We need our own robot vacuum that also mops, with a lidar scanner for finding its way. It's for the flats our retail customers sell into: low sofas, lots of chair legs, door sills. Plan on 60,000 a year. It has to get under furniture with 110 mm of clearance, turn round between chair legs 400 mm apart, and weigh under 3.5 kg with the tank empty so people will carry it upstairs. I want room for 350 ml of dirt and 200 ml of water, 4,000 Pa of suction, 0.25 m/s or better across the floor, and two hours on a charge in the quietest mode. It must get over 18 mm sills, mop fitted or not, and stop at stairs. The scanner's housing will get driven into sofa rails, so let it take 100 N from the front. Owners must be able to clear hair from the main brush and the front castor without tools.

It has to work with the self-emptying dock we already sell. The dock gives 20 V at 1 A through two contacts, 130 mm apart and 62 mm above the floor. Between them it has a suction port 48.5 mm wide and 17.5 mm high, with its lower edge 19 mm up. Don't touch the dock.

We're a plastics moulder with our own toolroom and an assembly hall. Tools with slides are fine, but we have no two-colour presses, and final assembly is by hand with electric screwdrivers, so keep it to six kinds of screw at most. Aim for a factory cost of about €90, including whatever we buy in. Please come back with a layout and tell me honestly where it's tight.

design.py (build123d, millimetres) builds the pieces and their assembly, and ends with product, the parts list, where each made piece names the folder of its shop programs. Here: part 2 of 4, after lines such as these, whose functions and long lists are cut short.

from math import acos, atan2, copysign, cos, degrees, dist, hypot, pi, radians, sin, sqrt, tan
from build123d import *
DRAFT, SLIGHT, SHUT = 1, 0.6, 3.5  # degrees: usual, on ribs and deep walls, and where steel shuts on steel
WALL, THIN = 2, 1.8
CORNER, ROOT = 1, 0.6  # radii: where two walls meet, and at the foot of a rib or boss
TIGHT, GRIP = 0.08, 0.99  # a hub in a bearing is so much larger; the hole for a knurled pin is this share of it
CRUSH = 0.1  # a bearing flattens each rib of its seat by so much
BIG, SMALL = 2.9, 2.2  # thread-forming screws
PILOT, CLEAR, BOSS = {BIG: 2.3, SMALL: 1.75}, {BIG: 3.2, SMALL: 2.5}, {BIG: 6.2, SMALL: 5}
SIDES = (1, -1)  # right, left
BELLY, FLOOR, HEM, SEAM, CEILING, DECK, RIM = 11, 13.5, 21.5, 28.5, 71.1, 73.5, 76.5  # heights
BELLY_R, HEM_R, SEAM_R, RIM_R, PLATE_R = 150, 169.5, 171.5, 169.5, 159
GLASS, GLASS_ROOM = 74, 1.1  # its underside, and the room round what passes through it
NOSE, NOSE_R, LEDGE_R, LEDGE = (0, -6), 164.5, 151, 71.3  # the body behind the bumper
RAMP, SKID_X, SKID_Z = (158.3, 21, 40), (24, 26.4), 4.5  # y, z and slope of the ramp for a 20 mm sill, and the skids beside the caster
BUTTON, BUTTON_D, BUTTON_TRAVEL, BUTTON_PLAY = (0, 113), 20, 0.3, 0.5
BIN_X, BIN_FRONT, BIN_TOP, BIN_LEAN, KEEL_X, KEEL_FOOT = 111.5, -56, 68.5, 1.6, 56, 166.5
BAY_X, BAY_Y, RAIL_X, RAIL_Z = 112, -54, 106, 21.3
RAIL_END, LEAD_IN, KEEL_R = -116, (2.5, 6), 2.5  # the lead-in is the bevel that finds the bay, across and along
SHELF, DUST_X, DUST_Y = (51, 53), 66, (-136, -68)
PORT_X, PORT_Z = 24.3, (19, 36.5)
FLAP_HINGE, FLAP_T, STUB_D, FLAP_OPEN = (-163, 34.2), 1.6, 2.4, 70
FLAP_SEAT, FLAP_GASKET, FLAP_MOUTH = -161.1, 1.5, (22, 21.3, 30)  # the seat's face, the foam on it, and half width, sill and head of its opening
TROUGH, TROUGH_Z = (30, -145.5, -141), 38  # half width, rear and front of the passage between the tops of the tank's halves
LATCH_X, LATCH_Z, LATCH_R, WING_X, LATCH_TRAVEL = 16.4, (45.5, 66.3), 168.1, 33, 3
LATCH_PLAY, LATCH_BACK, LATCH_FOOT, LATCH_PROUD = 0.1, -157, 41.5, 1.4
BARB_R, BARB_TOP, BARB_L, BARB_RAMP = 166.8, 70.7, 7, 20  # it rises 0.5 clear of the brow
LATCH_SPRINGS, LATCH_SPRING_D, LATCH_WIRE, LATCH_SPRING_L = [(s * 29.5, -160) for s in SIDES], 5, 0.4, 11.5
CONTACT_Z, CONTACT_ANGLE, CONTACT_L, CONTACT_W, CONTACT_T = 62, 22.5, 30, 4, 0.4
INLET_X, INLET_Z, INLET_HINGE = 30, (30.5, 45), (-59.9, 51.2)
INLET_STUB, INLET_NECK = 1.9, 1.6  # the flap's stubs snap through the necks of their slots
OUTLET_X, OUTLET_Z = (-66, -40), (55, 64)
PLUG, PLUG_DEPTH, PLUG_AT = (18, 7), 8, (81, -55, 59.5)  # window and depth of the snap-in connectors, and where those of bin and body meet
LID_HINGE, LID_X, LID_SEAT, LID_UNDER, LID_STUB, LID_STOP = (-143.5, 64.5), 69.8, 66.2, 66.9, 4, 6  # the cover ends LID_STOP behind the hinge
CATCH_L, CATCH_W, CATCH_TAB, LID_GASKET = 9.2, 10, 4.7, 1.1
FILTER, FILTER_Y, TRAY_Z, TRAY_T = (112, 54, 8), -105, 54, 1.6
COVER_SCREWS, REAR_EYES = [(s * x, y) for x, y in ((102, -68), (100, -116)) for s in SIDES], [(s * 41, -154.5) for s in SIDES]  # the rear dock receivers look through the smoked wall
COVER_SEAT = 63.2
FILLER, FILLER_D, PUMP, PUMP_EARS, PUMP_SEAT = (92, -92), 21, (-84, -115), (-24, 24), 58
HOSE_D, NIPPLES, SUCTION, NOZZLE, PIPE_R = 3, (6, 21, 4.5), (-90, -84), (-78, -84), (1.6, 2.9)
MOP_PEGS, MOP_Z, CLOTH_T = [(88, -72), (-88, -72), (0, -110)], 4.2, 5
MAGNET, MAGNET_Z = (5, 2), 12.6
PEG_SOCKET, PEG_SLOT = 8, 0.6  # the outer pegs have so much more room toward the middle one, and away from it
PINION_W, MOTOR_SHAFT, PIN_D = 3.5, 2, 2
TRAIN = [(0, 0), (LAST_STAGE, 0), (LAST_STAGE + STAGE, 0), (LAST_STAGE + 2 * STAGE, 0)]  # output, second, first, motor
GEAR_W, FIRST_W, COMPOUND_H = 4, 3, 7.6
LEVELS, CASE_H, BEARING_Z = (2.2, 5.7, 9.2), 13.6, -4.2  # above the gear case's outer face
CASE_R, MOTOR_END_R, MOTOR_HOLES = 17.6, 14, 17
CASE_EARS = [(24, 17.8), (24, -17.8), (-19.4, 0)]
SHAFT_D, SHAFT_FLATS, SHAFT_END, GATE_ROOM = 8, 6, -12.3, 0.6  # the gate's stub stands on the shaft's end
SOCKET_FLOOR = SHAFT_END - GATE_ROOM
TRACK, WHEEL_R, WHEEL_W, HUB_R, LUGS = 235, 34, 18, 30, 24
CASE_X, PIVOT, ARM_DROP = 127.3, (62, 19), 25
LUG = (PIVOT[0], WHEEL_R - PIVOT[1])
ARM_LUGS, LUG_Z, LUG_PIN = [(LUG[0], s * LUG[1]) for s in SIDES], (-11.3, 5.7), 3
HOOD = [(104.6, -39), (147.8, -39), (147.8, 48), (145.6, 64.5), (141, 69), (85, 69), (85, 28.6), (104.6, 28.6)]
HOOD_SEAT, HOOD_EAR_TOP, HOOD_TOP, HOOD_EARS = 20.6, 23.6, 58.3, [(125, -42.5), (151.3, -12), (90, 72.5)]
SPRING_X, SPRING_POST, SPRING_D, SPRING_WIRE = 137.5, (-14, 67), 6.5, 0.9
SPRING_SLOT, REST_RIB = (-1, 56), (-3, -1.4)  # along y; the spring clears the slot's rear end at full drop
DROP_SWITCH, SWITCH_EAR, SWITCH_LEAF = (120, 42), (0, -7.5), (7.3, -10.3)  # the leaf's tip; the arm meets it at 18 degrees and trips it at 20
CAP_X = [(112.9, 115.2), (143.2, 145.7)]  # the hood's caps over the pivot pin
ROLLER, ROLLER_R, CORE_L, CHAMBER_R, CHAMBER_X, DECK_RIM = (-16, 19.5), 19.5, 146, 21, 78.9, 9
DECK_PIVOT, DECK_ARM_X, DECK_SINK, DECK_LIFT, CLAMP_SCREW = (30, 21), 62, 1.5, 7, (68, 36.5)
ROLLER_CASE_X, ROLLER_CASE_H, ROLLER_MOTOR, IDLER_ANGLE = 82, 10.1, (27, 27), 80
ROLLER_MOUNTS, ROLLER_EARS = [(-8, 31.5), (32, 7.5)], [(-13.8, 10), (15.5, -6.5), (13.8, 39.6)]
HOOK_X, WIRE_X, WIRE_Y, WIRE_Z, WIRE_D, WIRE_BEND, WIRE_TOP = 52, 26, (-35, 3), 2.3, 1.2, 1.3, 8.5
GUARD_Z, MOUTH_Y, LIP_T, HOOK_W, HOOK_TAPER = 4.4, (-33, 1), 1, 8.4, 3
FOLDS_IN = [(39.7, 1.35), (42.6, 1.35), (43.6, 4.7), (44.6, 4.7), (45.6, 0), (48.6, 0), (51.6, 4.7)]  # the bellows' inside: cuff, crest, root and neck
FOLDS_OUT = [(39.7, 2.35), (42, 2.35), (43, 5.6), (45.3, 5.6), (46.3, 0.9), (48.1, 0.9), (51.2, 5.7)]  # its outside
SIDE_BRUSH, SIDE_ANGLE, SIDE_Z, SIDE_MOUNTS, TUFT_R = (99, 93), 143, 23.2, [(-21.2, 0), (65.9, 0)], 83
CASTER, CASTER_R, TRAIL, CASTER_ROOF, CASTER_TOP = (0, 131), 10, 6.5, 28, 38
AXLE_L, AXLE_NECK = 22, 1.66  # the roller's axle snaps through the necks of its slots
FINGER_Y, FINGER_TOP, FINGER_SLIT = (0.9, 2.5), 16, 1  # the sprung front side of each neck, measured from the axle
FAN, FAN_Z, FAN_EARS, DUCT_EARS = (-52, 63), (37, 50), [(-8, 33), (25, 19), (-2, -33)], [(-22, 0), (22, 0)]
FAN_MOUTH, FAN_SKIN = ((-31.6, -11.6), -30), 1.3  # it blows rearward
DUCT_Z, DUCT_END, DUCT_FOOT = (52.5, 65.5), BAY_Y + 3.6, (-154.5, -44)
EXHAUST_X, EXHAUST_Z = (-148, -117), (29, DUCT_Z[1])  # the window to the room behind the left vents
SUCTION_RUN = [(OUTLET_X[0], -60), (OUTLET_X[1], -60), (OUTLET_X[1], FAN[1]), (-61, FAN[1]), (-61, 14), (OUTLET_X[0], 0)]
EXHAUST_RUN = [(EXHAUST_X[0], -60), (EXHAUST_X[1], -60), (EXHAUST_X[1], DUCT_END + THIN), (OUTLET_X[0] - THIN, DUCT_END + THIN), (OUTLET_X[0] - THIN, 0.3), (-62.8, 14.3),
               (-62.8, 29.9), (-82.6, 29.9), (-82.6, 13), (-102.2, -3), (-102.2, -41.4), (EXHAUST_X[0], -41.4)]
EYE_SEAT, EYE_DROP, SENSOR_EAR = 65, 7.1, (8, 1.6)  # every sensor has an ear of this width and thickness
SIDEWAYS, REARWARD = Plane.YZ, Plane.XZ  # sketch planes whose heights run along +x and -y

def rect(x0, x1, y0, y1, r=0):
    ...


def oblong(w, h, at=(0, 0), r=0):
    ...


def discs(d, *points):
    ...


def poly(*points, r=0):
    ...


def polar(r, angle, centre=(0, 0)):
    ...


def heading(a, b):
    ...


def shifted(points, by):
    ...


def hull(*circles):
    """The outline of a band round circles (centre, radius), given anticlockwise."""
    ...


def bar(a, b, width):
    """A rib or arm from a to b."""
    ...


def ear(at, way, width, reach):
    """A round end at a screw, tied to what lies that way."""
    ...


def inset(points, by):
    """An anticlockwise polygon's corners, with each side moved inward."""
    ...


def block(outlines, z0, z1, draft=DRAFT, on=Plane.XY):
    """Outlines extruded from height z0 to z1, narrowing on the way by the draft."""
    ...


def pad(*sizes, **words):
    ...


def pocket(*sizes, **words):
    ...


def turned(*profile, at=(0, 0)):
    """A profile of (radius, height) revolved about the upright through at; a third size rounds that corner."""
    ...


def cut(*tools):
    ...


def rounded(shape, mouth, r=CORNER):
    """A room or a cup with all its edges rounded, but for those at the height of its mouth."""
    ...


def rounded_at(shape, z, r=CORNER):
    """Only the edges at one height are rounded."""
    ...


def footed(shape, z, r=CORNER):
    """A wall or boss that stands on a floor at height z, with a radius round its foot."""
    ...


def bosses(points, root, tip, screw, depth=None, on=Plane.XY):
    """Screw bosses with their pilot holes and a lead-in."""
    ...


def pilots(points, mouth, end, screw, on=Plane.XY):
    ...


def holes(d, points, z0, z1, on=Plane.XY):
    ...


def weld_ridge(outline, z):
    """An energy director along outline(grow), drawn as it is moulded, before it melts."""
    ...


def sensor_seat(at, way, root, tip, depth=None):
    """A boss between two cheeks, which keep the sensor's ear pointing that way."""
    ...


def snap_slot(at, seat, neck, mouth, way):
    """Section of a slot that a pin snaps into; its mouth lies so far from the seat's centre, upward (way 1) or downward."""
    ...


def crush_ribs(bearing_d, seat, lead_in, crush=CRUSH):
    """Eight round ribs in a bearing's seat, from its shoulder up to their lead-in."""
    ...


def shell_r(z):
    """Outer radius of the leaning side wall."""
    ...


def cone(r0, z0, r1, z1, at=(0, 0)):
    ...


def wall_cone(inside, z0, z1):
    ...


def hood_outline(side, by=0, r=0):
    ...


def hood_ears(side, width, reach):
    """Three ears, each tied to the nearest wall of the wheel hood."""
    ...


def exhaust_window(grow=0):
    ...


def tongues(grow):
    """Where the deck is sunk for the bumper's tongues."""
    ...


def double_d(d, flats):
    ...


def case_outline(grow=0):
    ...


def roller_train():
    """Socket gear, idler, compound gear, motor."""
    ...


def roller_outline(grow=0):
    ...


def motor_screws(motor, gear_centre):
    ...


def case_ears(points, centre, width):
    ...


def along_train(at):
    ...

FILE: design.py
def gear_tray(outline, height, widest, ears, bearing_d, pins, root=THIN / 2):
    """The open half of a gear case: wall with a lapped rim, ears, bearing seat with a radius at its root, and pin bosses."""
    r = bearing_d / 2 + 0.06
    for end in {0, height} - {widest}:
        pad([outline(), *ears], widest, end, SLIGHT)
    cut(rounded_at(block(outline(-THIN), height, THIN, 1.5), THIN, THIN / 2))
    pocket(outline(-0.85), height, height - 1.2, 2)
    seat = turned((0, BEARING_Z - 1.2), (r + 1.5, BEARING_Z - 1.2), (r + 1.7, BEARING_Z - 0.9), (r + 1.85, 0), (0, 0))
    add(footed(seat, 0, root) if root else seat)
    cut(turned((0, BEARING_Z - 1.2), (r - 1.2, BEARING_Z - 1.2), (r - 1.3, BEARING_Z), (r, BEARING_Z), (r + 0.06, BEARING_Z + 5), (r + 0.4, THIN), (r + 0.42, THIN + 1), (0, THIN + 1)))
    crush_ribs(bearing_d, BEARING_Z, BEARING_Z + 4)
    for at, (bottom, _), (start, _) in pins:
        add(cone(2.3, THIN, 2.25, bottom - 0.1, at))
        holes(PIN_D + 0.03, [at], start - 0.03, height)


def gear_lid(outline, height, ears, screws, pins):
    """The flat half: lip, peg for the output gear, and blind seats for the pins."""
    pad(outline(), height, height + THIN, 0)
    pad(ears, height, height + THIN, 0)
    pad(outline(-0.95) - outline(-1.85), height, height - 1.1, 0)
    add(turned((0, height - 3.2), (1.7, height - 3.2), (1.98, height - 2.9), (2, height - 0.3), (3.5, height - 0.3), (3.5, height), (0, height)))
    for at, (_, top), (start, length) in pins:
        add(cone(2.25, top + 0.1, 2.3, height, at))
        holes(PIN_D + 0.03, [at], start, start + length + 0.03)
    holes(CLEAR[SMALL], screws, height, height + THIN)


def motor_holes(train, z):
    holes(6.3, [train[3]], z, z + THIN)
    holes(2.7, motor_screws(train[3], train[2]), z, z + THIN)


# Each pin: its place, the faces of its gear, its start and length
TRAIN_PINS = [(TRAIN[1], (LEVELS[1], LEVELS[1] + COMPOUND_H), (2.4, 12)), (TRAIN[2], (LEVELS[0], LEVELS[0] + COMPOUND_H), (0.9, 12))]
ROLLER_PINS = [(roller_train()[1], (LEVELS[1], LEVELS[1] + GEAR_W), (0.9, 10)), (roller_train()[2], (LEVELS[0], LEVELS[0] + COMPOUND_H), (0.9, 10))]


def make_wheel_case():
    """The swinging arm. It is the same either way up: one lug takes the pivot, the other the spring."""
    with BuildPart() as p:
        # A floor and a wall round the motor tie the lugs to the case and to each other
        arm = lambda by: hull((TRAIN[3], 12.8 - by), *[(at, 3.5 - by) for at in ARM_LUGS[::-1]])
        pad(arm(0), LUG_Z[1], 0, SLIGHT)
        wall = lambda start: (arm(0) - arm(2.2)) & rect(start, 70, -20, 20)
        pad(wall(TRAIN[3][0] + 5), LUG_Z[1], -4, SLIGHT)  # low enough to pass the drop switch's leaf
        pad(wall(LUG[0]) + discs(7, *ARM_LUGS), LUG_Z[1], LUG_Z[0], SLIGHT)
        holes(LUG_PIN, ARM_LUGS, *LUG_Z)  # drilled: the pin lies true over its length, and its knurl holds it
        gear_tray(case_outline, CASE_H, LUG_Z[1], case_ears(CASE_EARS, along_train, 5), 16, TRAIN_PINS)
        pilots(CASE_EARS, CASE_H, 0, SMALL)
        motor_holes(TRAIN, 0)
    return p.part


def make_wheel_case_cover():
    with BuildPart() as p:
        gear_lid(case_outline, CASE_H, case_ears(CASE_EARS, along_train, 5), CASE_EARS, TRAIN_PINS)
    return p.part


def make_side_case():
    with BuildPart() as p:
        pad([ear(at, heading(at, TRAIN[1]), 6.6, 5.2) for at in SIDE_MOUNTS], THIN, 0, 0)
        gear_tray(case_outline, CASE_H, THIN, case_ears(CASE_EARS[:2], along_train, 5), 16, TRAIN_PINS)
        pilots(CASE_EARS[:2], CASE_H, 0, SMALL)
        holes(CLEAR[BIG], SIDE_MOUNTS, 0, THIN)
    return p.part


def make_side_case_lid():
    with BuildPart() as p:
        gear_lid(case_outline, CASE_H, case_ears(CASE_EARS[:2], along_train, 5), CASE_EARS[:2], TRAIN_PINS)
        motor_holes(TRAIN, CASE_H)
    return p.part


def make_roller_case():
    train = roller_train()
    with BuildPart() as p:
        gear_tray(roller_outline, ROLLER_CASE_H, ROLLER_CASE_H, case_ears(ROLLER_EARS + ROLLER_MOUNTS, lambda at: (12, 17), 5.2), 19, ROLLER_PINS, root=0)  # the seat fills a notch of the deck
        pilots(ROLLER_EARS + ROLLER_MOUNTS, ROLLER_CASE_H, 0, SMALL)
        motor_holes(train, 0)
    return p.part


def make_roller_case_cover():
    with BuildPart() as p:
        gear_lid(roller_outline, ROLLER_CASE_H, case_ears(ROLLER_EARS, lambda at: (12, 17), 5.2), ROLLER_EARS, ROLLER_PINS)
    return p.part


# Wheels
WHEEL_MID = TRACK / 2 - CASE_X


def drive_socket():
    """The nose that bears on the bearing's inner ring, with a socket for the shaft's flats."""
    add(turned((0, SOCKET_FLOOR - WALL), (5.25, SOCKET_FLOOR - WALL), (5.15, BEARING_Z), (0, BEARING_Z)))
    pocket(double_d(SHAFT_D - 0.4, SHAFT_FLATS + 0.1), BEARING_Z, SOCKET_FLOOR, SLIGHT)
    holes(CLEAR[BIG], [(0, 0)], SOCKET_FLOOR - WALL, SOCKET_FLOOR)


def hub_drum():
    half = WHEEL_W / 2
    return turned((0, WHEEL_MID - half), (HUB_R - 0.3, WHEEL_MID - half), (HUB_R, WHEEL_MID), (HUB_R - 0.3, WHEEL_MID + half), (0, WHEEL_MID + half))


def make_wheel_hub():
    half, web = WHEEL_W / 2, SOCKET_FLOOR
    with BuildPart() as p:
        add(hub_drum())
        for s, floor in zip(SIDES, (web, web - WALL)):
            cut(rounded_at(block(discs(2 * HUB_R - 4.2), WHEEL_MID + s * half, floor), floor))
        add([footed(rib, web, ROOT) for rib in block([bar(polar(4.5, a), polar(HUB_R - 1.8, a), 1.3) for a in range(0, 360, 60)], web, BEARING_Z - 2.5, SLIGHT)])
        pad([bar(polar(6, a), polar(HUB_R - 1.8, a), 1.3) for a in range(30, 360, 60)], web - WALL, web - WALL - 2.8, 0)
        drive_socket()
    return p.part


def make_tyre():
    """Two rows of lugs, half a pitch apart, in soft TPE of 50 Shore A; they are deep to grip wet sills."""
    tread = WHEEL_R - 2.5
    with BuildPart() as p:
        for s in SIDES:
            spans = [360 * (k + (s > 0) / 2) / LUGS - 90 for k in range(LUGS)]
            corners = [polar(r, a + da) for a in spans for r, da in ((tread, -5.2), (WHEEL_R, -4.2), (WHEEL_R, 0), (WHEEL_R, 4.2), (tread, 5.2))]
            pad(poly(*corners), WHEEL_MID, WHEEL_MID + s * WHEEL_W / 2, 0)
        cut(hub_drum())
    return p.part


def make_wheel_hood(side):
    """Covers the wheel well, shuts the pivot's saddles and anchors the spring."""
    roof, (post_y, post_z) = HOOD_TOP - THIN, SPRING_POST
    strip = lambda x0, x1, y0, y1, r=0: rect(side * x0, side * x1, y0, y1, r)
    drum = lambda r: block(discs(2 * r, (0, WHEEL_R)), side * 100, side * 135, 0, SIDEWAYS)
    switch = (side * DROP_SWITCH[0], DROP_SWITCH[1])
    with BuildPart() as p:
        pad(hood_outline(side, r=CORNER), HOOD_SEAT, HOOD_TOP, SLIGHT)
        dome = block(strip(101, 130, -34, 34), roof, CEILING, SLIGHT) & drum(WHEEL_R + 2.9)
        add(footed(dome, HOOD_TOP) & block(strip(105.1, 135, -34, 34), roof, CEILING, SLIGHT))
        pad(hood_ears(side, 6.6, 4.2), HOOD_SEAT, HOOD_EAR_TOP, SLIGHT)
        cut(rounded(block(hood_outline(side, THIN), HOOD_SEAT, roof, SLIGHT), HOOD_SEAT))
        cut(rounded(block(strip(106.9, 128.2, -34, 34), roof - 3, CEILING, SLIGHT) & drum(WHEEL_R + 1.2), roof - 3))
        holes(CLEAR[BIG], [(side * x, y) for x, y in HOOD_EARS], HOOD_SEAT, HOOD_EAR_TOP)
        # The rib that the arm rests on at running height
        pad(strip(131, 145.9, *REST_RIB), roof, WHEEL_R + CASE_R - 0.08, SLIGHT)
        # Caps on both sides of the arm take the pivot's upward load; their hollow tongues reach into the saddles
        pin_y, pin_z = PIVOT
        outside = block(hood_outline(side, 0.3), HOOD_SEAT, HOOD_TOP, SLIGHT)
        for x0, x1 in CAP_X:
            add(block(strip(x0, x1, pin_y - 1, 68), HOOD_SEAT, roof, -0.5) & outside)
            add(block(strip(x0, x1 - 0.2, pin_y - 1, pin_y + 1.4), HOOD_SEAT, pin_z + 1.1, 0))
        pocket(discs(LUG_PIN + 0.1, PIVOT), side * 100, side * 150, 0, SIDEWAYS)
        # Spring slot, and the post with a rib that ties it to the rear wall and seats the spring's hook
        pocket(strip(SPRING_X - 4, SPRING_X + 4, *SPRING_SLOT, 2), roof, HOOD_TOP, 0)
        post = turned((0, HOOD_TOP), (3.2, HOOD_TOP), (3.1, post_z - 4.4), (2.25, post_z - 4.4), (2.15, post_z + 3.5), (0, post_z + 3.5), at=(side * SPRING_X, post_y))
        add(footed(post, HOOD_TOP))
        add(footed(block(strip(SPRING_X - 0.8, SPRING_X + 0.8, HOOD[0][1] + 1.2, post_y - 1.5), HOOD_TOP, post_z, SLIGHT), HOOD_TOP, ROOT))
        cut(cone(1.5, roof, 1.4, post_z - 6, (side * SPRING_X, post_y)))
        # Drop switch and the way out for the motor's lead
        pocket(Pos(*switch) * rect(-3.05, 3.05, -3.4, SWITCH_LEAF[0] + 0.7), roof, HOOD_TOP, 0)
        pad(discs(BOSS[SMALL], *shifted([SWITCH_EAR], switch)), roof, roof - 3.8, SLIGHT)
        pilots(shifted([SWITCH_EAR], switch), HOOD_TOP, roof - 3.8, SMALL)
        pocket(strip(88.5, 96.5, 52, 64, 2), roof, HOOD_TOP, 0)
    return p.part


def spring_ends(side):
    """The wheel spring runs from the pin in the arm's upper lug to the post on the hood."""
    pin = (LUG[0], WHEEL_R + LUG[1])
    way = heading(pin, SPRING_POST)
    return [(side * SPRING_X, *q) for q in (polar(1.5, way, pin), polar(-2.7, way, SPRING_POST))]


SPRING_L = round(dist(*spring_ends(1)), 1)


def make_wheel_spring():
    with BuildPart() as p:
        pad(discs(SPRING_D) - discs(SPRING_D - 2 * SPRING_WIRE), 0, SPRING_L, 0)
    return p.part


# Caster
def fork_bevel():
    """The fork's leading side lies behind the ramp."""
    return block(poly((10, 7), (20, 7), (20, 7 + 10 * tan(radians(RAMP[2])))), -20, 20, 0, SIDEWAYS)


def make_caster_fork():
    """The swivel axis is z; the roller trails toward -y, and is prised out with its axle to clear hair."""
    top, slot_x = CASTER_ROOF - 3, AXLE_L / 2 + 0.15
    with BuildPart() as p:
        add(turned((0, 7), (19, 7), (18.7, top - 3), (16, top), (4.4, top), (4.3, CASTER_ROOF), (0, CASTER_ROOF)))
        room = turned((0, 7), (17.2, 7), (16.9, top - 3.8), (15.2, top - WALL), (0, top - WALL))
        cut(room)
        add([cheek & room for cheek in block([rect(s * 8.4, s * 10.6, -20, 20) + oblong(4, 6, (s * 10.6, -TRAIL)) for s in SIDES], top - WALL, 7, SLIGHT)])
        cut(fork_bevel())
        holes(STEM_D * GRIP, [(0, 0)], top - WALL, CASTER_ROOF)
        pocket(snap_slot((-TRAIL, CASTER_R), PIN_D + 0.04, AXLE_NECK, 3.5, -1), -slot_x, slot_x, 0, SIDEWAYS)
        # Two slits leave each front lip on a finger; the seat's rear half stays solid
        behind, ahead = (block(rect(-13, 13, y - TRAIL, y - TRAIL + s * FINGER_SLIT), 7, FINGER_TOP, SLIGHT) for y, s in zip(FINGER_Y, (-1, 1)))
        cut(behind - block(rect(-slot_x, slot_x, -20, 20), 7, CASTER_R, 0), ahead)
    return p.part


def make_caster_roller():
    with BuildPart() as p:
        with BuildSketch(Plane.XZ):
            with BuildLine():
                ThreePointArc((7.8, -8), (CASTER_R, 0), (7.8, 8))
                Polyline((7.8, 8), (6.3, 8), (6.1, 1), (2.7, 1), (2.6, 8.1), (1.1, 8.1), (1.05, 0), (1.1, -8.1), (2.6, -8.1), (2.7, -1), (6.1, -1), (6.3, -8), (7.8, -8))
            make_face()
        revolve(axis=Axis.Z)
    return p.part


STEM_D, STEM_L, STEM_HEAD, GROOVE_D, STEM_GROOVE = 4, 17.5, (7, 1.4), 3.2, (15.3, 15.95)


def make_caster_stem():
    """Headed, with a groove for a DIN 6799 clip of 3.2."""
    (head_d, head_h), (low, high) = STEM_HEAD, STEM_GROOVE
    r, neck = STEM_D / 2, GROOVE_D / 2
    with BuildPart() as p:
        add(turned((0, -head_h), (head_d / 2 - 0.3, -head_h), (head_d / 2, 0.3 - head_h), (head_d / 2, 0), (r, 0), (r, low), (neck, low), (neck, high), (r, high), (r, STEM_L - 0.3), (r - 0.3, STEM_L), (0, STEM_L)))
    return p.part


# Side brush
TUFT_Z, TUFT_WAYS = (-16.8, -14.6), (60, 180, 300)


def make_side_brush_hub():
    """Its coned underside rides over an edge, and hides the screw's head."""
    (low, high), seat = TUFT_Z, SOCKET_FLOOR - WALL
    with BuildPart() as p:
        add(turned((0, low - 0.8), (4.6, low - 0.8), (13, high - 0.5), (13, high), (12.6, high + 1.4), (6, high + 2.4), (0, high + 2.4)))
        pocket(discs(20.6) - discs(11), high + 2.4, high + 0.3, 3)
        for end in (low - 0.7, high + 1.7):
            pad([bar(polar(4.5, a), polar(24, a), 5.2) for a in TUFT_WAYS], high, end)
        pocket([bar(polar(9, a), polar(25, a), 2.6) for a in TUFT_WAYS], low - 0.7, high, 0)
        pocket(discs(6.4), low - 0.8, seat)
        drive_socket()
    return p.part


def make_tuft():
    """Nylon bristles in a crimped root."""
    middle = sum(TUFT_Z) / 2
    with BuildPart() as p:
        pad(rect(9.2, 26, -1.3, 1.3), *TUFT_Z, 0)
        for k in range(-2, 3):
            root, tip = Vector(24.5, 0.3 * k, middle), Vector(TUFT_R - 0.3 * k * k, 2.8 * k, 0.6 - SIDE_Z)
            add(Solid.make_cylinder(0.55, (tip - root).length, Plane(root, z_dir=tip - root)))
    return p.part


# Brush deck and roller
def chamber(grow, bottom):
    """Section of the roller's chamber: a round roof on walls that spread downward."""
    (y, z), r = ROLLER, CHAMBER_R + grow
    spread = (z - bottom) * tan(radians(DRAFT))
    with BuildSketch() as s:
        with BuildLine():
            ThreePointArc(polar(r, DRAFT, ROLLER), (y, z + r), polar(r, 180 - DRAFT, ROLLER))
            Polyline(polar(r, 180 - DRAFT, ROLLER), (y - r - spread, bottom), (y + r + spread, bottom), polar(r, DRAFT, ROLLER))
        make_face()
    return s.sketch


def throat(grow=0):
    return rect(-INLET_X - grow, INLET_X + grow, INLET_Z[0] - grow, INLET_Z[1] + grow, 1.5 + grow)


def deck_peg_top():
    """The peg on the deck meets the air duct at full lift."""
    reach, lift = DECK_PIVOT[0] - ROLLER[0] + 1.5, radians(DECK_LIFT)
    return DECK_PIVOT[1] + (DUCT_Z[0] - DECK_PIVOT[1] - reach * sin(lift)) / cos(lift)


def plate_t(z):
    """The deck's end plate thins upward."""
    return 2.3 - (z - DECK_RIM) * tan(radians(SLIGHT))


def plate_slab(top):
    x = ROLLER_CASE_X
    return block(poly((x - plate_t(DECK_RIM), DECK_RIM), (x, DECK_RIM), (x, top), (x - plate_t(top), top)), -60, 60, 0, REARWARD)


def deck_notches():
    """For the gear case's boss and the bearing cap; the left one flares, so that the tilted roller draws out."""
    y, z = ROLLER
    notch = lambda r, spread: hull((ROLLER, r), ((y, z - 15), r + spread))
    return [block(notch(11.4, 0.2), 77, 83, 0, SIDEWAYS), block(notch(6.1, 0.9) + flare(0, DECK_RIM - 1, 15), -77, -83, 0, SIDEWAYS)]


def flare(inside, z0, z1):
    half = lambda z: 11 - inside - 0.85 * (z - DECK_RIM)
    return poly(*[(ROLLER[0] + s * half(z), z) for s, z in ((-1, z0), (1, z0), (1, z1), (-1, z1))])


def make_brush_deck():
    (y, z), (pivot_y, pivot_z) = ROLLER, DECK_PIVOT
    back, front = y - CHAMBER_R - WALL, y + CHAMBER_R + WALL
    mounts = shifted(ROLLER_MOUNTS, ROLLER)
    span = lambda x: block(rect(-x, x, -60, 60), DECK_RIM, 60, SLIGHT)
    with BuildPart() as p:
        add(block(chamber(WALL, DECK_RIM), -90, 90, 0, SIDEWAYS) & span(CHAMBER_X + WALL))
        # Throat, with a spigot for the bellows
        pad(rect(-INLET_X - 2.6, INLET_X + 2.6, back - 0.4, y + 2), DECK_RIM, INLET_Z[1] + WALL, SLIGHT)
        pad(throat(1.6), -back - 1, -back + 3.5, 0, REARWARD)
        # End plate for the gear case
        outline = poly((back - 0.3, DECK_RIM), (front + 0.3, DECK_RIM), (20, 24), (20, 30), (5, 30), (-4, 41), (-20.5, 54.5), (-27.5, 54.5), (back - 0.3, 28))
        add(block(outline, 75, 85, 0, SIDEWAYS) & plate_slab(60))
        holes(CLEAR[SMALL], mounts, 79.5, ROLLER_CASE_X, SIDEWAYS)
        # Arms with their pivot stubs, lugs for the guard's catches, and the stop peg
        for end in (pivot_z - 4, pivot_z + 2):
            pad([rect(s * (DECK_ARM_X - 1.5), s * (DECK_ARM_X + 1.5), front, pivot_y + 3.5) for s in SIDES], pivot_z, end, SLIGHT)
        roots = block([oblong(4, 6, (s * DECK_ARM_X, front)) for s in SIDES], DECK_RIM, pivot_z + 2, SLIGHT)
        add([root & block(rect(-80, 80, y, front + 1), 0, 30, 0) for root in roots])
        add([block(discs(4, DECK_PIVOT), s * DECK_ARM_X, s * (DECK_ARM_X + 7), 0, SIDEWAYS) for s in SIDES])
        pad([rect(s * (HOOK_X - 5), s * (HOOK_X + 5), *ys) for s in SIDES for ys in ((back - 1.1, back + 1), (front - 1, front + 1.1))], DECK_RIM, DECK_RIM + 7, SLIGHT)
        pad(oblong(3.2, 3.2, (FAN[0], y)), z + CHAMBER_R + 1, deck_peg_top())
        cut(rounded(block(chamber(0, DECK_RIM), -90, 90, 0, SIDEWAYS) & span(CHAMBER_X), DECK_RIM))
        cut(rounded(block(rect(-INLET_X - 0.6, INLET_X + 0.6, back + 1.6, y), DECK_RIM, INLET_Z[1], SLIGHT), DECK_RIM))
        pocket(throat(), -back - 3, -back + 4, 0, REARWARD)
        cut(*deck_notches())
    return p.part


def make_pivot_clamp():
    """Its screw hole is at the origin."""
    with BuildPart() as p:
        pad(rect(-4, 4, DECK_PIVOT[0] - CLAMP_SCREW[1] - 4, 3.5, 1.5), 0, WALL, 0)
        holes(CLEAR[BIG], [(0, 0)], 0, WALL)
    return p.part


def sleeve(line):
    """The throat's section along a line of (distance astern, growth)."""
    return [loft([Plane.XY.offset(z) * throat(grow) for z, grow in pair], ruled=True, mode=Mode.PRIVATE) for pair in zip(line, line[1:])]


def make_bellows():
    """A boot of 40 Shore A, glued on the deck's spigot, with folds for the deck's full lift; behind its flange a lip bears on the bin. z runs rearward."""
    flange = -BAY_Y + 1.2
    lip = [(flange, 4.7), (-BIN_FRONT + 0.9, 5.7)]
    with BuildPart() as p:
        add(sleeve(FOLDS_OUT + shifted(lip, (0, 1))))
        pad(throat(8), -BAY_Y - 0.2, flange, 0)
        cut(*sleeve(FOLDS_IN + lip))
    return p.part


CORE_R, CORE_BORE, SLOT_R, BLADE_T, BRISTLE_T = 11.5, 6.6, 5, 1.5, 2.6


def core_section():
    """Outline of the roller's extrusion: a square tube with two channels for blades and two for bristles."""
    points = []
    for k, width in enumerate((BLADE_T, BRISTLE_T) * 2):
        inner, outer = width / 2, width / 2 + 1.7
        arm = [(SLOT_R, -outer), (CORE_R, -outer), (CORE_R, -inner), (SLOT_R, -inner), (SLOT_R, inner), (CORE_R, inner), (CORE_R, outer), (SLOT_R, outer), (SLOT_R, SLOT_R)]
        points += [polar(hypot(*q), heading((0, 0), q) + 90 * k) for q in arm]
    return points


def make_roller_core():
    with BuildPart() as p:
        pad(poly(*core_section()) - oblong(CORE_BORE, CORE_BORE), -CORE_L / 2, CORE_L / 2, 0)
    return p.part


def make_roller_cap():
    """A hair guard with a square spigot, a square drive end and a hole for the idle pin."""
    with BuildPart() as p:
        add(turned((0, 0), (12.6, 0), (12.7, -2.5), (13.9, -2.5), (14, 1.8), (0, 1.8)))
        pad(oblong(CORE_BORE - 0.06, CORE_BORE - 0.06), 0, -7, SLIGHT)
        pad(oblong(5.5, 5.5), 1.8, 10, 3)
        holes(3 * GRIP, [(0, 0)], -7, 10)
        pocket(discs(3.3), -7, 3, SLIGHT)
    return p.part


def blade_outline():
    half, tip = CORE_L / 2 - 3, ROLLER_R - 0.1
    notches = [q for x in (WIRE_X, -WIRE_X) for q in ((x + 2, tip), (x + 2, 15.5), (x - 2, 15.5), (x - 2, tip))]
    return [(-half, SLOT_R), (half, SLOT_R), (half, tip), *notches, (-half, tip)]


def make_blade():
    with BuildPart() as p:
        pad(poly(*blade_outline()), 0, BLADE_T, 0)
    return p.part

def make_bristle_strip():
    """Tufts that lean into a chevron; the strip lies along z and they stand along x."""
    half = CORE_L / 2 - 3
    with BuildPart() as p:
        pad(rect(SLOT_R, CORE_R - 1, -BRISTLE_T / 2, BRISTLE_T / 2), -half, half, 0)
        tufts = []
        for z in [4 * k + 2 for k in range(-17, 17) if abs(4 * k + 2) != WIRE_X]:
            root, tip = Vector(CORE_R - 1.3, 0, z), Vector(*polar(ROLLER_R - 0.45, 5 - 10 * abs(z) / half), z)
            tufts.append(Solid.make_cone(0.7, 1.4, (tip - root).length, Plane(root, z_dir=tip - root)))
        add(tufts)
    return p.part


def make_bearing_cap():
    """Holds the 683 bearing at the roller's idle end; z runs outward from its flange."""
    r = 3.56
    with BuildPart() as p:
        add(turned((4.3, 0), (9, 0), (9, 1.6), (6, 1.6), (5.85, 12), (0, 12), (0, 10.6), (2.6, 10.6), (2.6, 10), (r, 10), (r + 0.04, 6.4), (4.2, 5.8)))
        crush_ribs(7, 10, 7.5, CRUSH / 2)
    return p.part


def guard_hooks():
    """(x, the y of the lug's face, outward way) of the four catches."""
    return [(s * HOOK_X, ROLLER[0] + way * (CHAMBER_R + WALL + 1.1), way) for s in SIDES for way in (1, -1)]


def make_brush_guard():
    """Its catches hold on slopes of 45 degrees: a finger in the mouth pulls it off."""
    y, plate = ROLLER[0], GUARD_Z + THIN
    half, lug_top = CHAMBER_R + WALL + 0.2, DECK_RIM + 7
    wires = [(s * WIRE_X, end) for s in SIDES for end in WIRE_Y]
    with BuildPart() as p:
        pad(rect(-81.5, 81.5, y - half - 3.4, y + half + 3.4, 3), plate, GUARD_Z, 30)
        pad(rect(-81, 76, y - half, y + half), plate, DECK_RIM, 0)
        pocket(rect(-79.2, 77, y - half + THIN, y + half - THIN), plate, DECK_RIM, 0)
        # A tongue shuts the deck's flared notch and holds the bearing cap up
        add(block(flare(0.3, DECK_RIM, ROLLER[1] - 6.1), -78, -82, 0, SIDEWAYS) & block(oblong(1.8, 30, (-80.1, y)), DECK_RIM, ROLLER[1], SLIGHT))
        # Pegs in the chamber's corners stop it sliding endways
        corners = [(s, y + t * 17) for s in SIDES for t in SIDES]
        pad([rect(s * 77.3, s * 80.4, at - 2.2, at + 2.2) for s, at in corners], plate, DECK_RIM, 0)
        pad([rect(s * 77.3, s * (CHAMBER_X - 0.2), at - 2.2, at + 2.2) for s, at in corners], DECK_RIM, DECK_RIM + 2.5, 3)
        pad(discs(4, *wires), plate, DECK_RIM - 0.2, 0)
        pad(rect(-72, 72, MOUTH_Y[0] - 1.4, MOUTH_Y[0]), plate, DECK_RIM - 0.2, 0)
        pocket(rect(-77, 77, *MOUTH_Y, 2), GUARD_Z, DECK_RIM, 0)
        holes(WIRE_D + 0.05, wires, GUARD_Z, DECK_RIM)
        for x, face, way in guard_hooks():
            hook = [(0.15, plate), (1.45, plate), (1.25, lug_top + 3.2), (0.4, lug_top + 3.2), (-0.6, lug_top + 1.1), (-0.6, lug_top + 0.6), (0.05, lug_top - 0.05)]
            add(block(poly(*[(face + way * u, v) for u, v in hook]), x - 5, x + 5, 0, SIDEWAYS) & block(oblong(HOOK_W, 10, (x, face)), plate, 20, HOOK_TAPER))
            pocket(rect(x - HOOK_W / 2, x + HOOK_W / 2, face - way * 1.2, face + way * 0.15), GUARD_Z, plate, 0)
            pocket(rect(x - 4.5, x + 4.5, face - way * 1.5, face), plate, DECK_RIM, 0)
    return p.part


def lip_outline():
    notches = [q for x in (-WIRE_X, WIRE_X) for q in ((x - 1.5, 0.2), (x - 1.5, 3.6), (x + 1.5, 3.6), (x + 1.5, 0.2))]
    return [(-72, 0.2), *notches, (72, 0.2), (72, DECK_RIM - 0.5), (-72, DECK_RIM - 0.5)]


def make_guard_lip():
    with BuildPart() as p:
        pad(poly(*lip_outline()), 0, LIP_T, 0)
    return p.part


def make_guard_wire():
    with BuildPart() as p:
        with BuildLine(SIDEWAYS) as path:
            FilletPolyline((WIRE_Y[0], WIRE_TOP), (WIRE_Y[0], WIRE_Z), (WIRE_Y[1], WIRE_Z), (WIRE_Y[1], WIRE_TOP), radius=WIRE_BEND)
        with BuildSketch(Plane((0, WIRE_Y[0], WIRE_TOP))):
            Circle(WIRE_D / 2)
        sweep(path=path.line)
    return p.part


# Air duct: one channel from the bin to the fan's inlet, and one from its mouth to the vents
def suction_room(grow=0):
    return poly(*inset(SUCTION_RUN, -grow)) + discs(30.4 + 2 * grow, FAN)


def exhaust_room(grow=0, r=0):
    return poly(*inset(EXHAUST_RUN, -grow), r=r)


def duct_plan(by=0):
    """Both channels run out at the rear."""
    return rect(-180, 0, DUCT_END + by, 100)


def duct_outline():
    return (suction_room(THIN) + exhaust_room(THIN)) & duct_plan()


def fan_mouth(by=0):
    """As seen along y."""
    (x0, x1), _ = FAN_MOUTH
    return rect(FAN[0] + x0 + FAN_SKIN - by, FAN[0] + x1 - FAN_SKIN + by, FAN_Z[0] + FAN_SKIN - by, FAN_Z[1] - 2 * FAN_SKIN + by)


def duct_wells(by):
    """The exhaust channel is deep at the fan, rises over the brush deck, and is deep again behind the wheel."""
    floor, low = DUCT_Z[0] + by, FAN_Z[0] + FAN_SKIN - WALL - 0.6 + by
    ramp = block(poly((40, low), (24 + by / 2, low), (6 + by / 2, floor), (6 + by / 2, 60), (40, 60)), -100, -50, 0, SIDEWAYS)
    return ramp + block(rect(-160, -90 - by, -70, -26 - by), 60, EXHAUST_Z[0] - WALL + by, SLIGHT)


def make_duct():
    low, high = DUCT_Z
    floor, ears = low + WALL, shifted(DUCT_EARS, FAN)
    with BuildPart() as p:
        pad([ear(at, heading(at, FAN), 6, 6) for at in ears] + [ear(DUCT_FOOT, 0, 7, 6)], floor, low, 0)
        pad(duct_outline(), floor, low, SLIGHT)
        pad(duct_outline(), floor, high, SLIGHT)
        add(block(exhaust_room(THIN) & duct_plan(), floor, EXHAUST_Z[0] - WALL, SLIGHT) & duct_wells(0))
        cut(rounded(block(suction_room(), high, floor, SLIGHT), high))
        cut(rounded(block(exhaust_room(), high, EXHAUST_Z[0], SLIGHT) & (duct_wells(WALL) + block(duct_plan(-20), floor, high, 0)), high))
        for room in (suction_room, exhaust_room):
            weld_ridge(lambda by: room(THIN / 2 + by) & duct_plan(0.3), high)
        pocket(fan_mouth(), -34, -28, 0, REARWARD)
        holes(25, [FAN], low, floor)
        holes(CLEAR[SMALL], ears, low, floor)
        holes(CLEAR[BIG], [DUCT_FOOT], low, floor)
    return p.part


def make_duct_lid():
    high = DUCT_Z[1]
    with BuildPart() as p:
        pad(duct_outline(), high, high + 1.6, 0)
        lips = suction_room(-0.05) - suction_room(-1.05), exhaust_room(-0.05, CORNER) - exhaust_room(-1.05, ROOT)
        pad([lip & duct_plan(3.5) for lip in lips], high, high - 1, 0)
    return p.part


def make_gasket(outline, thickness):
    with BuildPart() as p:
        pad(outline, 0, thickness, 0)
    return p.part


def gaskets():
    """Outline and thickness of each soft flat piece."""
    (x0, x1), (z0, z1) = OUTLET_X, OUTLET_Z
    return {
        "fan": (discs(33) - discs(26), 4),
        "outlet": (rect(x0 - 6, x1 + 4.5, z0 - 5.5, z1 + 1.6, 7) - rect(x0, x1, z0, z1 - 1.4, 2), 3.9),
        "duct": (rect(x0 - 7, x1 + 5, z0 - 7, z1 + 6, 6) - rect(x0, x1, z0, z1, 2), 2),
        "tray": (plenum(0.25) - dust_box(-2.5, -61), 1.5),
        "pack": (oblong(50, 24, r=3), 2.5),
        "tape": (discs(2 * LEDGE_R - 4) - discs(180) - tongues(1) - discs(30, BUTTON), GLASS - DECK),
        "mouth": (fan_mouth(2) - fan_mouth(), 2),
        "vent": (exhaust_window(3) - exhaust_window(), 2),
        "exhaust": (exhaust_window(2), 6),
        "flap": (flap_mouth(1.8) - flap_mouth(0.1), FLAP_GASKET),
        "filler": (discs(FILLER_D + 4.4) - discs(FILLER_D), 1.5),
        "felt": (discs(19) - discs(10.4), 1),
        "lid": (plenum(2.3) - plenum(-0.7), LID_GASKET),
        "cloth": (mop_outline(2), CLOTH_T),
    }


# Bin: a dust box with the water tank round it
def bin_plan(x, y):
    """Sides and front; the corners are bevelled to find the bay."""
    u, v = LEAD_IN
    return poly((-x, -180), (x, -180), (x, y - v), (x - u, y), (u - x, y), (-x, y - v))


def bin_box(inside, z0, z1, lean):
    """The bin's flat front and sides between two heights; lean is how far the sides move in on the way."""
    x, y = BIN_X - inside[0], BIN_FRONT - inside[1]
    ends = [Plane.XY.offset(z0) * bin_plan(x, y), Plane.XY.offset(z1) * bin_plan(x - lean[0], y - lean[1])]
    return loft(ends, ruled=True, mode=Mode.PRIVATE).solid()


def dust_box(grow=0, front=DUST_Y[1]):
    return rect(-DUST_X - grow, DUST_X + grow, DUST_Y[0] - grow, front + grow, 3 + grow)


def channel(grow=0):
    """From the dust box to the emptying flap."""
    return rect(-PORT_X - grow, PORT_X + grow, -180, DUST_Y[0] + 1)


def plenum(grow=0):
    """The clean room over the filter."""
    return rect(-DUST_X - THIN - grow, DUST_X + THIN + grow, DUST_Y[0] - THIN - grow, BIN_FRONT - 2.6 + grow, 2 + grow)


def dry_core(grow=0, front=DUST_Y[1]):
    """What the water lies round: the walls of the dust box and of its channel, which are thicker at the flap's hinge."""
    x, y = PORT_X + 4 + grow, FLAP_HINGE[0] + 3.2 + 0.4 * grow
    hinge = poly((-x, -180), (x, -180), (x, y), (x - 4, y + 4), (4 - x, y + 4), (-x, y))
    return dust_box(WALL + 0.1 + grow, front) + channel(WALL + 0.1 + grow) + hinge


def port_notch(y0, y1):
    """The emptying port, with draft up and down from the seam."""
    half = [(PORT_X - 0.12, PORT_Z[0]), (PORT_X, SEAM), (PORT_X - 0.12, PORT_Z[1])]
    with BuildSketch() as s:
        add(poly(*half, *[(-x, z) for x, z in half[::-1]]))
        fillet([v for v in s.vertices() if abs(v.Y - SEAM) > 1], 2)
    return block(s.sketch, -y0, -y1, 0, REARWARD)


def flap_mouth(grow):
    half, sill, head = FLAP_MOUTH
    return rect(-half - grow, half + grow, sill - grow, head + grow, 0.2 + grow)


def flap_posts():
    """The two sides of the flap's seat."""
    return [rect(s * FLAP_MOUTH[0], s * (PORT_X + 0.5), FLAP_SEAT - 0.1, FLAP_SEAT + 1.6) for s in SIDES]


def keel_section():
    """Rounded at its foot, and blended into the hem."""
    half = [(KEEL_X + 0.1, BELLY), (KEEL_X + 0.45, HEM + 0.3), (KEEL_X + 8, HEM + 0.5), (KEEL_X + 8, SEAM)]
    with BuildSketch() as s:
        add(poly(*half, *[(-x, z) for x, z in half[::-1]]))
        fillet([v for v in s.vertices() if abs(v.X) < KEEL_X + 1], KEEL_R)
    return s.sketch


def rail_steps(by):
    """Room for the bay's rails; it flares at the front, so that a sagging bin rides up on them."""
    (rise, run), z = LEAD_IN, RAIL_Z + by
    flare = block(poly((-180, 0), (0, 0), (0, z + rise), (BIN_FRONT + 0.5, z + rise), (BIN_FRONT - run, z), (-180, z)), -120, 120, 0, SIDEWAYS)
    return [step & flare for step in block([rect(s * (RAIL_X - 0.65 - by), s * 120, -180, 0) for s in SIDES], BELLY - 1, z + rise, SLIGHT)]


def tank_outline(grow):
    """The water's edge at the seam."""
    inset_by = WALL - grow
    return (discs(2 * (SEAM_R - inset_by)) & bin_plan(BIN_X - inset_by, BIN_FRONT - inset_by)) - dry_core(-0.1 - grow)


def peg_slots(d):
    """The middle peg places the mop holder; the outer ones only keep it from turning."""
    *outer, middle = MOP_PEGS
    return [Pos(*at) * Rot(0, 0, heading(at, middle)) * hull(*[((s * PEG_SLOT, 0), d / 2) for s in SIDES]) for at in outer] + [discs(d, middle)]


def make_bin_base():
    (hinge_y, hinge_z), (bore, pipe), floor = FLAP_HINGE, PIPE_R, BELLY + WALL
    with BuildPart() as p:
        hull_side = turned((0, BELLY), (BELLY_R, BELLY), (HEM_R, HEM), (SEAM_R, SEAM), (0, SEAM))
        keel = cone(KEEL_FOOT, BELLY, SEAM_R, SEAM) & block(keel_section(), 100, 180, 0, REARWARD)
        outside = (hull_side + keel) & bin_box((0, 0), SEAM, BELLY, (0.3, 0.3))
        outside -= rail_steps(0)
        add(outside)
        room = turned((0, BELLY + WALL), (149.4, BELLY + WALL, WALL), (167.8, 22.9, WALL), (SEAM_R - WALL, SEAM), (0, SEAM))
        room &= bin_box((WALL, WALL), SEAM, BELLY, (0.3, 0.3))
        keel_room = cone(165, BELLY + WALL, SEAM_R - WALL, SEAM) & block(rect(1.3 - KEEL_X, KEEL_X - 1.3, -180, -100), SEAM, BELLY, 2)
        between, over = RAIL_X - WALL - 0.45, block(rect(-120, 120, -180, 0), SEAM, RAIL_Z + WALL, 0)
        cut(rounded(room & block(rect(-between, between, -180, 0), SEAM, BELLY, SLIGHT), SEAM))
        cut(rounded(room & over, SEAM) - rail_steps(WALL), rounded(keel_room, SEAM))
        # Walls of the dust box and its channel
        add(footed(block(dry_core(), floor, SEAM, SLIGHT), floor) & outside)
        cut(rounded(block(dust_box(), SEAM, floor, SLIGHT) + (block(channel(-0.15), SEAM, floor, SLIGHT) & keel_room), SEAM))
        cut(port_notch(-164, -175))
        # The flap's seat, and fingers that shut its hinge slots
        add(footed(block(rect(-PORT_X - 0.5, PORT_X + 0.5, FLAP_SEAT - 0.1, FLAP_SEAT + 1.6), floor, FLAP_MOUTH[1], SLIGHT), floor, ROOT))
        pad(flap_posts(), BELLY + WALL, SEAM, SLIGHT)
        pad([rect(s * (PORT_X + 0.4), s * (PORT_X + 2.1), hinge_y - 1.2, hinge_y + 1.2) for s in SIDES], SEAM, hinge_z - STUB_D / 2 - 0.1, SLIGHT)
        # Ribs in the tank rise past the seam, and locate the body for welding
        ribs = lambda by: [oblong(4 - by, 1.7 - by, (s * (DUST_X + 3.6), y)) for s in SIDES for y in (-76, -128)] + [oblong(1.7 - by, 4 - by, (s * 58, DUST_Y[0] - 3.6)) for s in SIDES]
        add([rib & outside for rib in block(ribs(0), BELLY + 1, SEAM, SLIGHT)])
        pad([rib - dust_box(WALL) for rib in ribs(0.45)], SEAM, SEAM + 2, SLIGHT)
        # The lower half of the drip pipe, and sockets for the mop holder's pegs with a magnet in each
        add(footed(cone(pipe + 0.2, floor, pipe, SEAM, NOZZLE), floor, ROOT))
        add([footed(boss, floor, ROOT) for boss in block(peg_slots(PEG_SOCKET + 2 * THIN), floor, BELLY + 5.4)])
        pocket(peg_slots(PEG_SOCKET), BELLY, MAGNET_Z, 0)
        holes(MAGNET[0] + 0.1, MOP_PEGS, MAGNET_Z, MAGNET_Z + MAGNET[1])
        cut(turned((0, BELLY), (0.6, BELLY), (0.6, BELLY + WALL), (bore - 0.2, BELLY + WALL), (bore, SEAM), (0, SEAM), at=NOZZLE))
        # The horn bears on the base; these ridges seal the tank and the pipe
        weld_ridge(lambda by: tank_outline(WALL / 2 + by), SEAM)
        weld_ridge(lambda by: discs(bore + pipe + 2 * by, NOZZLE), SEAM)
    return p.part


def upper_room(z0):
    """Above the shelf the wall's inner face opens upward."""
    lean = (BIN_TOP - z0) * tan(radians(SLIGHT))
    return cone(168.2 - lean, z0, 168.2, BIN_TOP) & bin_box((BIN_LEAN + 1.6, 2.2), BIN_TOP, z0, (lean, lean))


def contact_frame(side):
    """A charging strip's place: x along it, z out of the wall."""
    lean = degrees(atan2(SEAM_R - RIM_R, RIM - SEAM))
    return Rot(0, 0, side * CONTACT_ANGLE) * Pos(0, -shell_r(CONTACT_Z), CONTACT_Z) * Rot(90 - lean, 0, 0)


def contact_slots():
    """Ways through the wall for the strips' tabs."""
    r, half = shell_r(CONTACT_Z), degrees(CONTACT_L / 2 / shell_r(CONTACT_Z))
    ends = [r * sin(radians(CONTACT_ANGLE + s * half)) for s in SIDES]
    return [rect(s * (x - 1.2), s * (x + 1), CONTACT_Z - 1.2, CONTACT_Z + 1.1) for x in ends for s in SIDES]


def latch_window():
    return rect(-LATCH_X - 0.2, LATCH_X + 0.2, LATCH_Z[0], LATCH_Z[1], 2)


def front_windows():
    """Dirt inlet, air outlet and connector."""
    return [throat(), rect(*OUTLET_X, *OUTLET_Z, 2), oblong(*PLUG, PLUG_AT[::2])]


def catch_recess():
    return rect(-CATCH_W / 2 - 1, CATCH_W / 2 + 1, LID_SEAT - CATCH_L - 0.2, LID_SEAT - CATCH_L + 2.6)


def trough(grow=0):
    x, rear, front = TROUGH
    return rect(-x - grow, x + grow, rear - grow, front + grow, 1 + grow)


def make_bin_body():
    (under, shelf), hinge_y, (bore, pipe) = SHELF, FLAP_HINGE[0], PIPE_R
    roof, sill = PORT_Z[1], INLET_Z[0]
    with BuildPart() as p:
        outside = wall_cone(0, SEAM, BIN_TOP) & bin_box((0, 0), SEAM, BIN_TOP, (BIN_LEAN, 0.45))
        add(outside)
        # Water below the shelf, dry room above it
        water = wall_cone(WALL, SEAM, under) & bin_box((WALL, WALL), SEAM, under, (0.9, 0.25))
        cut(rounded(water - block(dry_core(0, -50), under, SEAM - 1, SLIGHT), SEAM))
        dry = upper_room(shelf) - block(plenum(THIN), shelf, BIN_TOP + 1, SLIGHT)
        cut(rounded(dry, BIN_TOP))
        cut(dry & block(rect(-WING_X - 0.5, WING_X + 0.5, -180, DUST_Y[0]), shelf + 2, under, SHUT))  # the latch and the tank cap come into its corners
        pocket(rect(-LID_X - 0.3, LID_X + 0.3, DUST_Y[0] - 5, BIN_FRONT), LID_SEAT, BIN_TOP, 0)
        # Dust box: a sill bridges the water passage behind the inlet
        pocket(plenum(), BIN_TOP, shelf, SLIGHT)
        pocket(dust_box(0, BIN_FRONT - 2.8), shelf, sill, SLIGHT)
        pocket(dust_box(-0.25), sill, SEAM, 0)
        pocket(front_windows(), -BIN_FRONT - 1, -BIN_FRONT + 3.2, 0, REARWARD)
        pad([rect(s * 32.4, s * 34.6, INLET_HINGE[0] - 2.5, BIN_FRONT - 2) for s in SIDES], sill, shelf, SLIGHT)
        slot = snap_slot(INLET_HINGE, INLET_STUB + 0.2, INLET_NECK, shelf - INLET_HINGE[1], 1) + oblong(1, 6, (INLET_HINGE[0], INLET_HINGE[1] - 3))
        cut(*[block(slot, s * 32, s * 35, 0, SIDEWAYS) for s in SIDES])
        # Emptying channel, with the top of the flap's seat, and the slots for its hinge
        cut(port_notch(DUST_Y[0] + 1, -175))
        add(footed(block(rect(-PORT_X - 0.5, PORT_X + 0.5, FLAP_SEAT - 0.1, FLAP_SEAT + 1.6), roof, FLAP_MOUTH[2], SLIGHT), roof, ROOT))
        pad(flap_posts(), roof + 0.1, SEAM, SLIGHT)
        cut(*[block(hull((FLAP_HINGE, STUB_D / 2 + 0.08), ((hinge_y, SEAM - 2), STUB_D / 2 + 0.15)), s * (PORT_X - 1), s * (PORT_X + 2.2), 0, SIDEWAYS) for s in SIDES])
        # Latch well, window and spring pegs
        cut(upper_room(roof + 1.5) & rounded(block(rect(-PORT_X, PORT_X, -180, TROUGH[1] - 1.85), shelf, roof + 1.5, SLIGHT), shelf))
        pocket(latch_window(), 165, 175, 0, REARWARD)
        pad(discs(3.6, *LATCH_SPRINGS), shelf, shelf + 3, 3)
        cut(*[slot - upper_room(shelf) for slot in block(contact_slots(), 144, 175, 0, REARWARD)])
        # A trough over the channel lets the air out of the tank's left half
        pocket(trough(), shelf, TROUGH_Z, SHUT)
        cut(rounded(block(trough() & channel(-0.2), shelf, TROUGH_Z, SLIGHT), shelf))
        weld_ridge(lambda by: trough(0.6 + by), shelf)
        # Lid hinge and catch
        lid_y, lid_z = LID_HINGE
        pad([rect(s * (LID_X + 0.3), s * (LID_X + 3), lid_y - 3.8, lid_y + 7) for s in SIDES], shelf, BIN_TOP - THIN, SLIGHT)
        pad([rect(s * (LID_X - 1.6), s * (LID_X + 1), lid_y + 4.3, lid_y + 7) for s in SIDES], shelf, LID_SEAT - 0.7, SLIGHT)
        cut(*[block(hull((LID_HINGE, LID_STUB / 2 + 0.1), ((lid_y, lid_z + 3), LID_STUB / 2 + 0.15)), s * LID_X, s * (LID_X + 3.2), 0, SIDEWAYS) for s in SIDES])
        pocket(catch_recess(), -BIN_FRONT, -BIN_FRONT + 1.1, 0, REARWARD)
        # The filler's cup rises to a gasket under the cover, so that no spill reaches the dry room
        neck, rim, r = COVER_SEAT + 1.3, BIN_TOP - THIN - 1, FILLER_D / 2
        add(footed(cone(r + 2.2, shelf, r + 2, rim, FILLER), shelf))
        cut(turned((0, under), (r + 0.3, under), (r + 0.1, neck - THIN), (8.7, neck - THIN), (8.6, neck - 6), (6.98, neck - 6), (7.05, neck), (r - 0.02, neck), (r, rim), (0, rim), at=FILLER))
        # Suction and drip pipes; each ends above the water, in a sunk nipple for its hose
        for at, foot in ((SUCTION, BELLY + WALL + 1.5), (NOZZLE, SEAM)):
            add(turned((0, foot), (pipe, foot), (pipe + 0.35, shelf - 6.3), (3.9, shelf - 6.3), (4, under), (0, under), at=at))
            cut(turned((0, foot), (bore, foot), (bore - 0.35, shelf - 6.3), (0.6, shelf - 6.3), (0.53, shelf), (0, shelf), at=at))
            cut(turned((1.2, shelf - 4.5), (2.25, shelf - 4.5), (2.35, shelf), (1.1, shelf), at=at))
        # Bosses for cover, pump and dock receivers
        bosses(COVER_SCREWS, shelf, COVER_SEAT, SMALL)
        bosses([(PUMP[0], PUMP[1] + y) for y in PUMP_EARS], shelf, PUMP_SEAT, SMALL, 5.6)
        for at in REAR_EYES:
            sensor_seat(at, -90, shelf, COVER_SEAT - SENSOR_EAR[1])
    return p.part


def make_tank_cap():
    """Welded over the trough."""
    with BuildPart() as p:
        pad(trough(1.25), SHELF[1], SHELF[1] + 1.6)
        pad(trough(-0.1), SHELF[1], SHELF[1] - 0.8, 3)
    return p.part


def make_bin_cover():
    """Shuts the dry room, holds the lid's hinge in place and guides the latch."""
    under, screws = BIN_TOP - THIN, COVER_SCREWS + REAR_EYES
    with BuildPart() as p:
        add(cone(168, under, 168, BIN_TOP) & block(bin_plan(108.1, BIN_FRONT - 2.4), under, BIN_TOP, 0))
        pocket(rect(-LID_X - 0.4, LID_X + 0.4, LID_HINGE[0] - LID_STOP, -50), under, BIN_TOP, 0)
        pad(discs(8, *screws), under, COVER_SEAT)
        pocket(discs(5, *screws), BIN_TOP, COVER_SEAT + THIN)
        holes(CLEAR[SMALL], screws, COVER_SEAT, BIN_TOP)
        holes(FILLER_D, [FILLER], under, BIN_TOP)
        pocket(rect(-7.3, 7.3, -170, BARB_L + 0.4 - BARB_R), under, BIN_TOP, 0)
        pad([rect(s * 11.8, s * 13.8, LATCH_BACK + LATCH_PLAY, LID_HINGE[0] - LID_STOP - 0.5) for s in SIDES], under, LATCH_FOOT - LATCH_TRAVEL + 0.5, SLIGHT)
    return p.part


def make_bin_lid():
    lid_y, lid_z = LID_HINGE
    front, low = BIN_FRONT - 0.3, LID_SEAT - CATCH_L
    with BuildPart() as p:
        pad(rect(-LID_X, LID_X, lid_y - LID_STOP + 1.3, front), LID_UNDER, BIN_TOP, 0)
        lug = hull((LID_HINGE, LID_STUB / 2 + 0.9), ((lid_y, lid_z + 0.9), LID_STUB / 2 + 0.95))
        add([block(lug, s * (LID_X - 3), s * LID_X, 0, SIDEWAYS) for s in SIDES])
        add([block(discs(LID_STUB, LID_HINGE), s * (LID_X - 1), s * (LID_X + 3), 0, SIDEWAYS) for s in SIDES])
        # Ribs that hold the filter down
        pad([oblong(1.5, FILTER[1], (s * x, FILTER_Y)) for s in SIDES for x in (20, FILTER[0] / 2 - 1.5)], LID_UNDER, TRAY_Z + TRAY_T + FILTER[2], SLIGHT)
        # Catch: its ramp runs out into a tab, under which a fingertip lifts it
        catch = [(-0.5, BIN_TOP), (1.35, BIN_TOP), (1.22, low + 1), (CATCH_TAB, low - 1.3), (CATCH_TAB, low - 2.5), (CATCH_TAB - 0.6, low - 2.5), (0.3, low + 0.1),
                 (-0.6, low + 1.9), (-0.6, low + 2.5), (0.15, low + 2.5), (0.05, LID_UNDER), (-0.5, LID_UNDER)]
        pad(poly(*shifted(catch, (front, 0))), -CATCH_W / 2, CATCH_W / 2, 0, SIDEWAYS)
    return p.part


def make_filter_tray():
    """The coarse grid under the fine filter; two hooks hold the filter, and a fin lifts both out."""
    top, (w, h, t) = TRAY_Z + TRAY_T, FILTER
    hook = [(0, 0), (1.4, 0), (1.2, t + 1.8), (0.5, t + 1.8), (-0.6, t + 0.4), (-0.6, t), (0, t)]
    with BuildPart() as p:
        pad(plenum(-0.4), TRAY_Z, top, 0)
        pad([oblong(w - 12, 1.5, (0, FILTER_Y + s * (h / 2 + 0.85))) for s in SIDES], top, top + 3, SLIGHT)
        pad([poly(*[(s * (w / 2 + 0.1 + u), top + v) for u, v in hook]) for s in SIDES], -FILTER_Y - 5, -FILTER_Y + 5, 0, REARWARD)
        add(footed(block(oblong(40, 1.6, (0, DUST_Y[1])), top, LID_UNDER - 1, SLIGHT), top, ROOT))
        pocket([oblong(7, 22.5, (8.9 * (k - 5.5), FILTER_Y + s * 12.2), 1) for k in range(12) for s in SIDES], TRAY_Z, top, 0)
    return p.part


def latch_face(r):
    """The latch's plate leans as the wall does, so that its play is the same all the way."""
    return cone(r - (BIN_TOP - 30) * tan(radians(SLIGHT)), 30, r, BIN_TOP)


def latch_apron_room():
    """As the latch sinks, the bin's wall passes between its plate and the foot of its rim."""
    sill = LATCH_Z[0] + LATCH_TRAVEL
    under = rect(-LATCH_X - 1, LATCH_X + 1, 30, sill + 2) - rect(-LATCH_X - 0.1, LATCH_X + 0.1, sill, 60, 2.2)
    return block(under, 160, 175, 0, REARWARD) & (wall_cone(-0.25, 30, 70) - latch_face(LATCH_R))
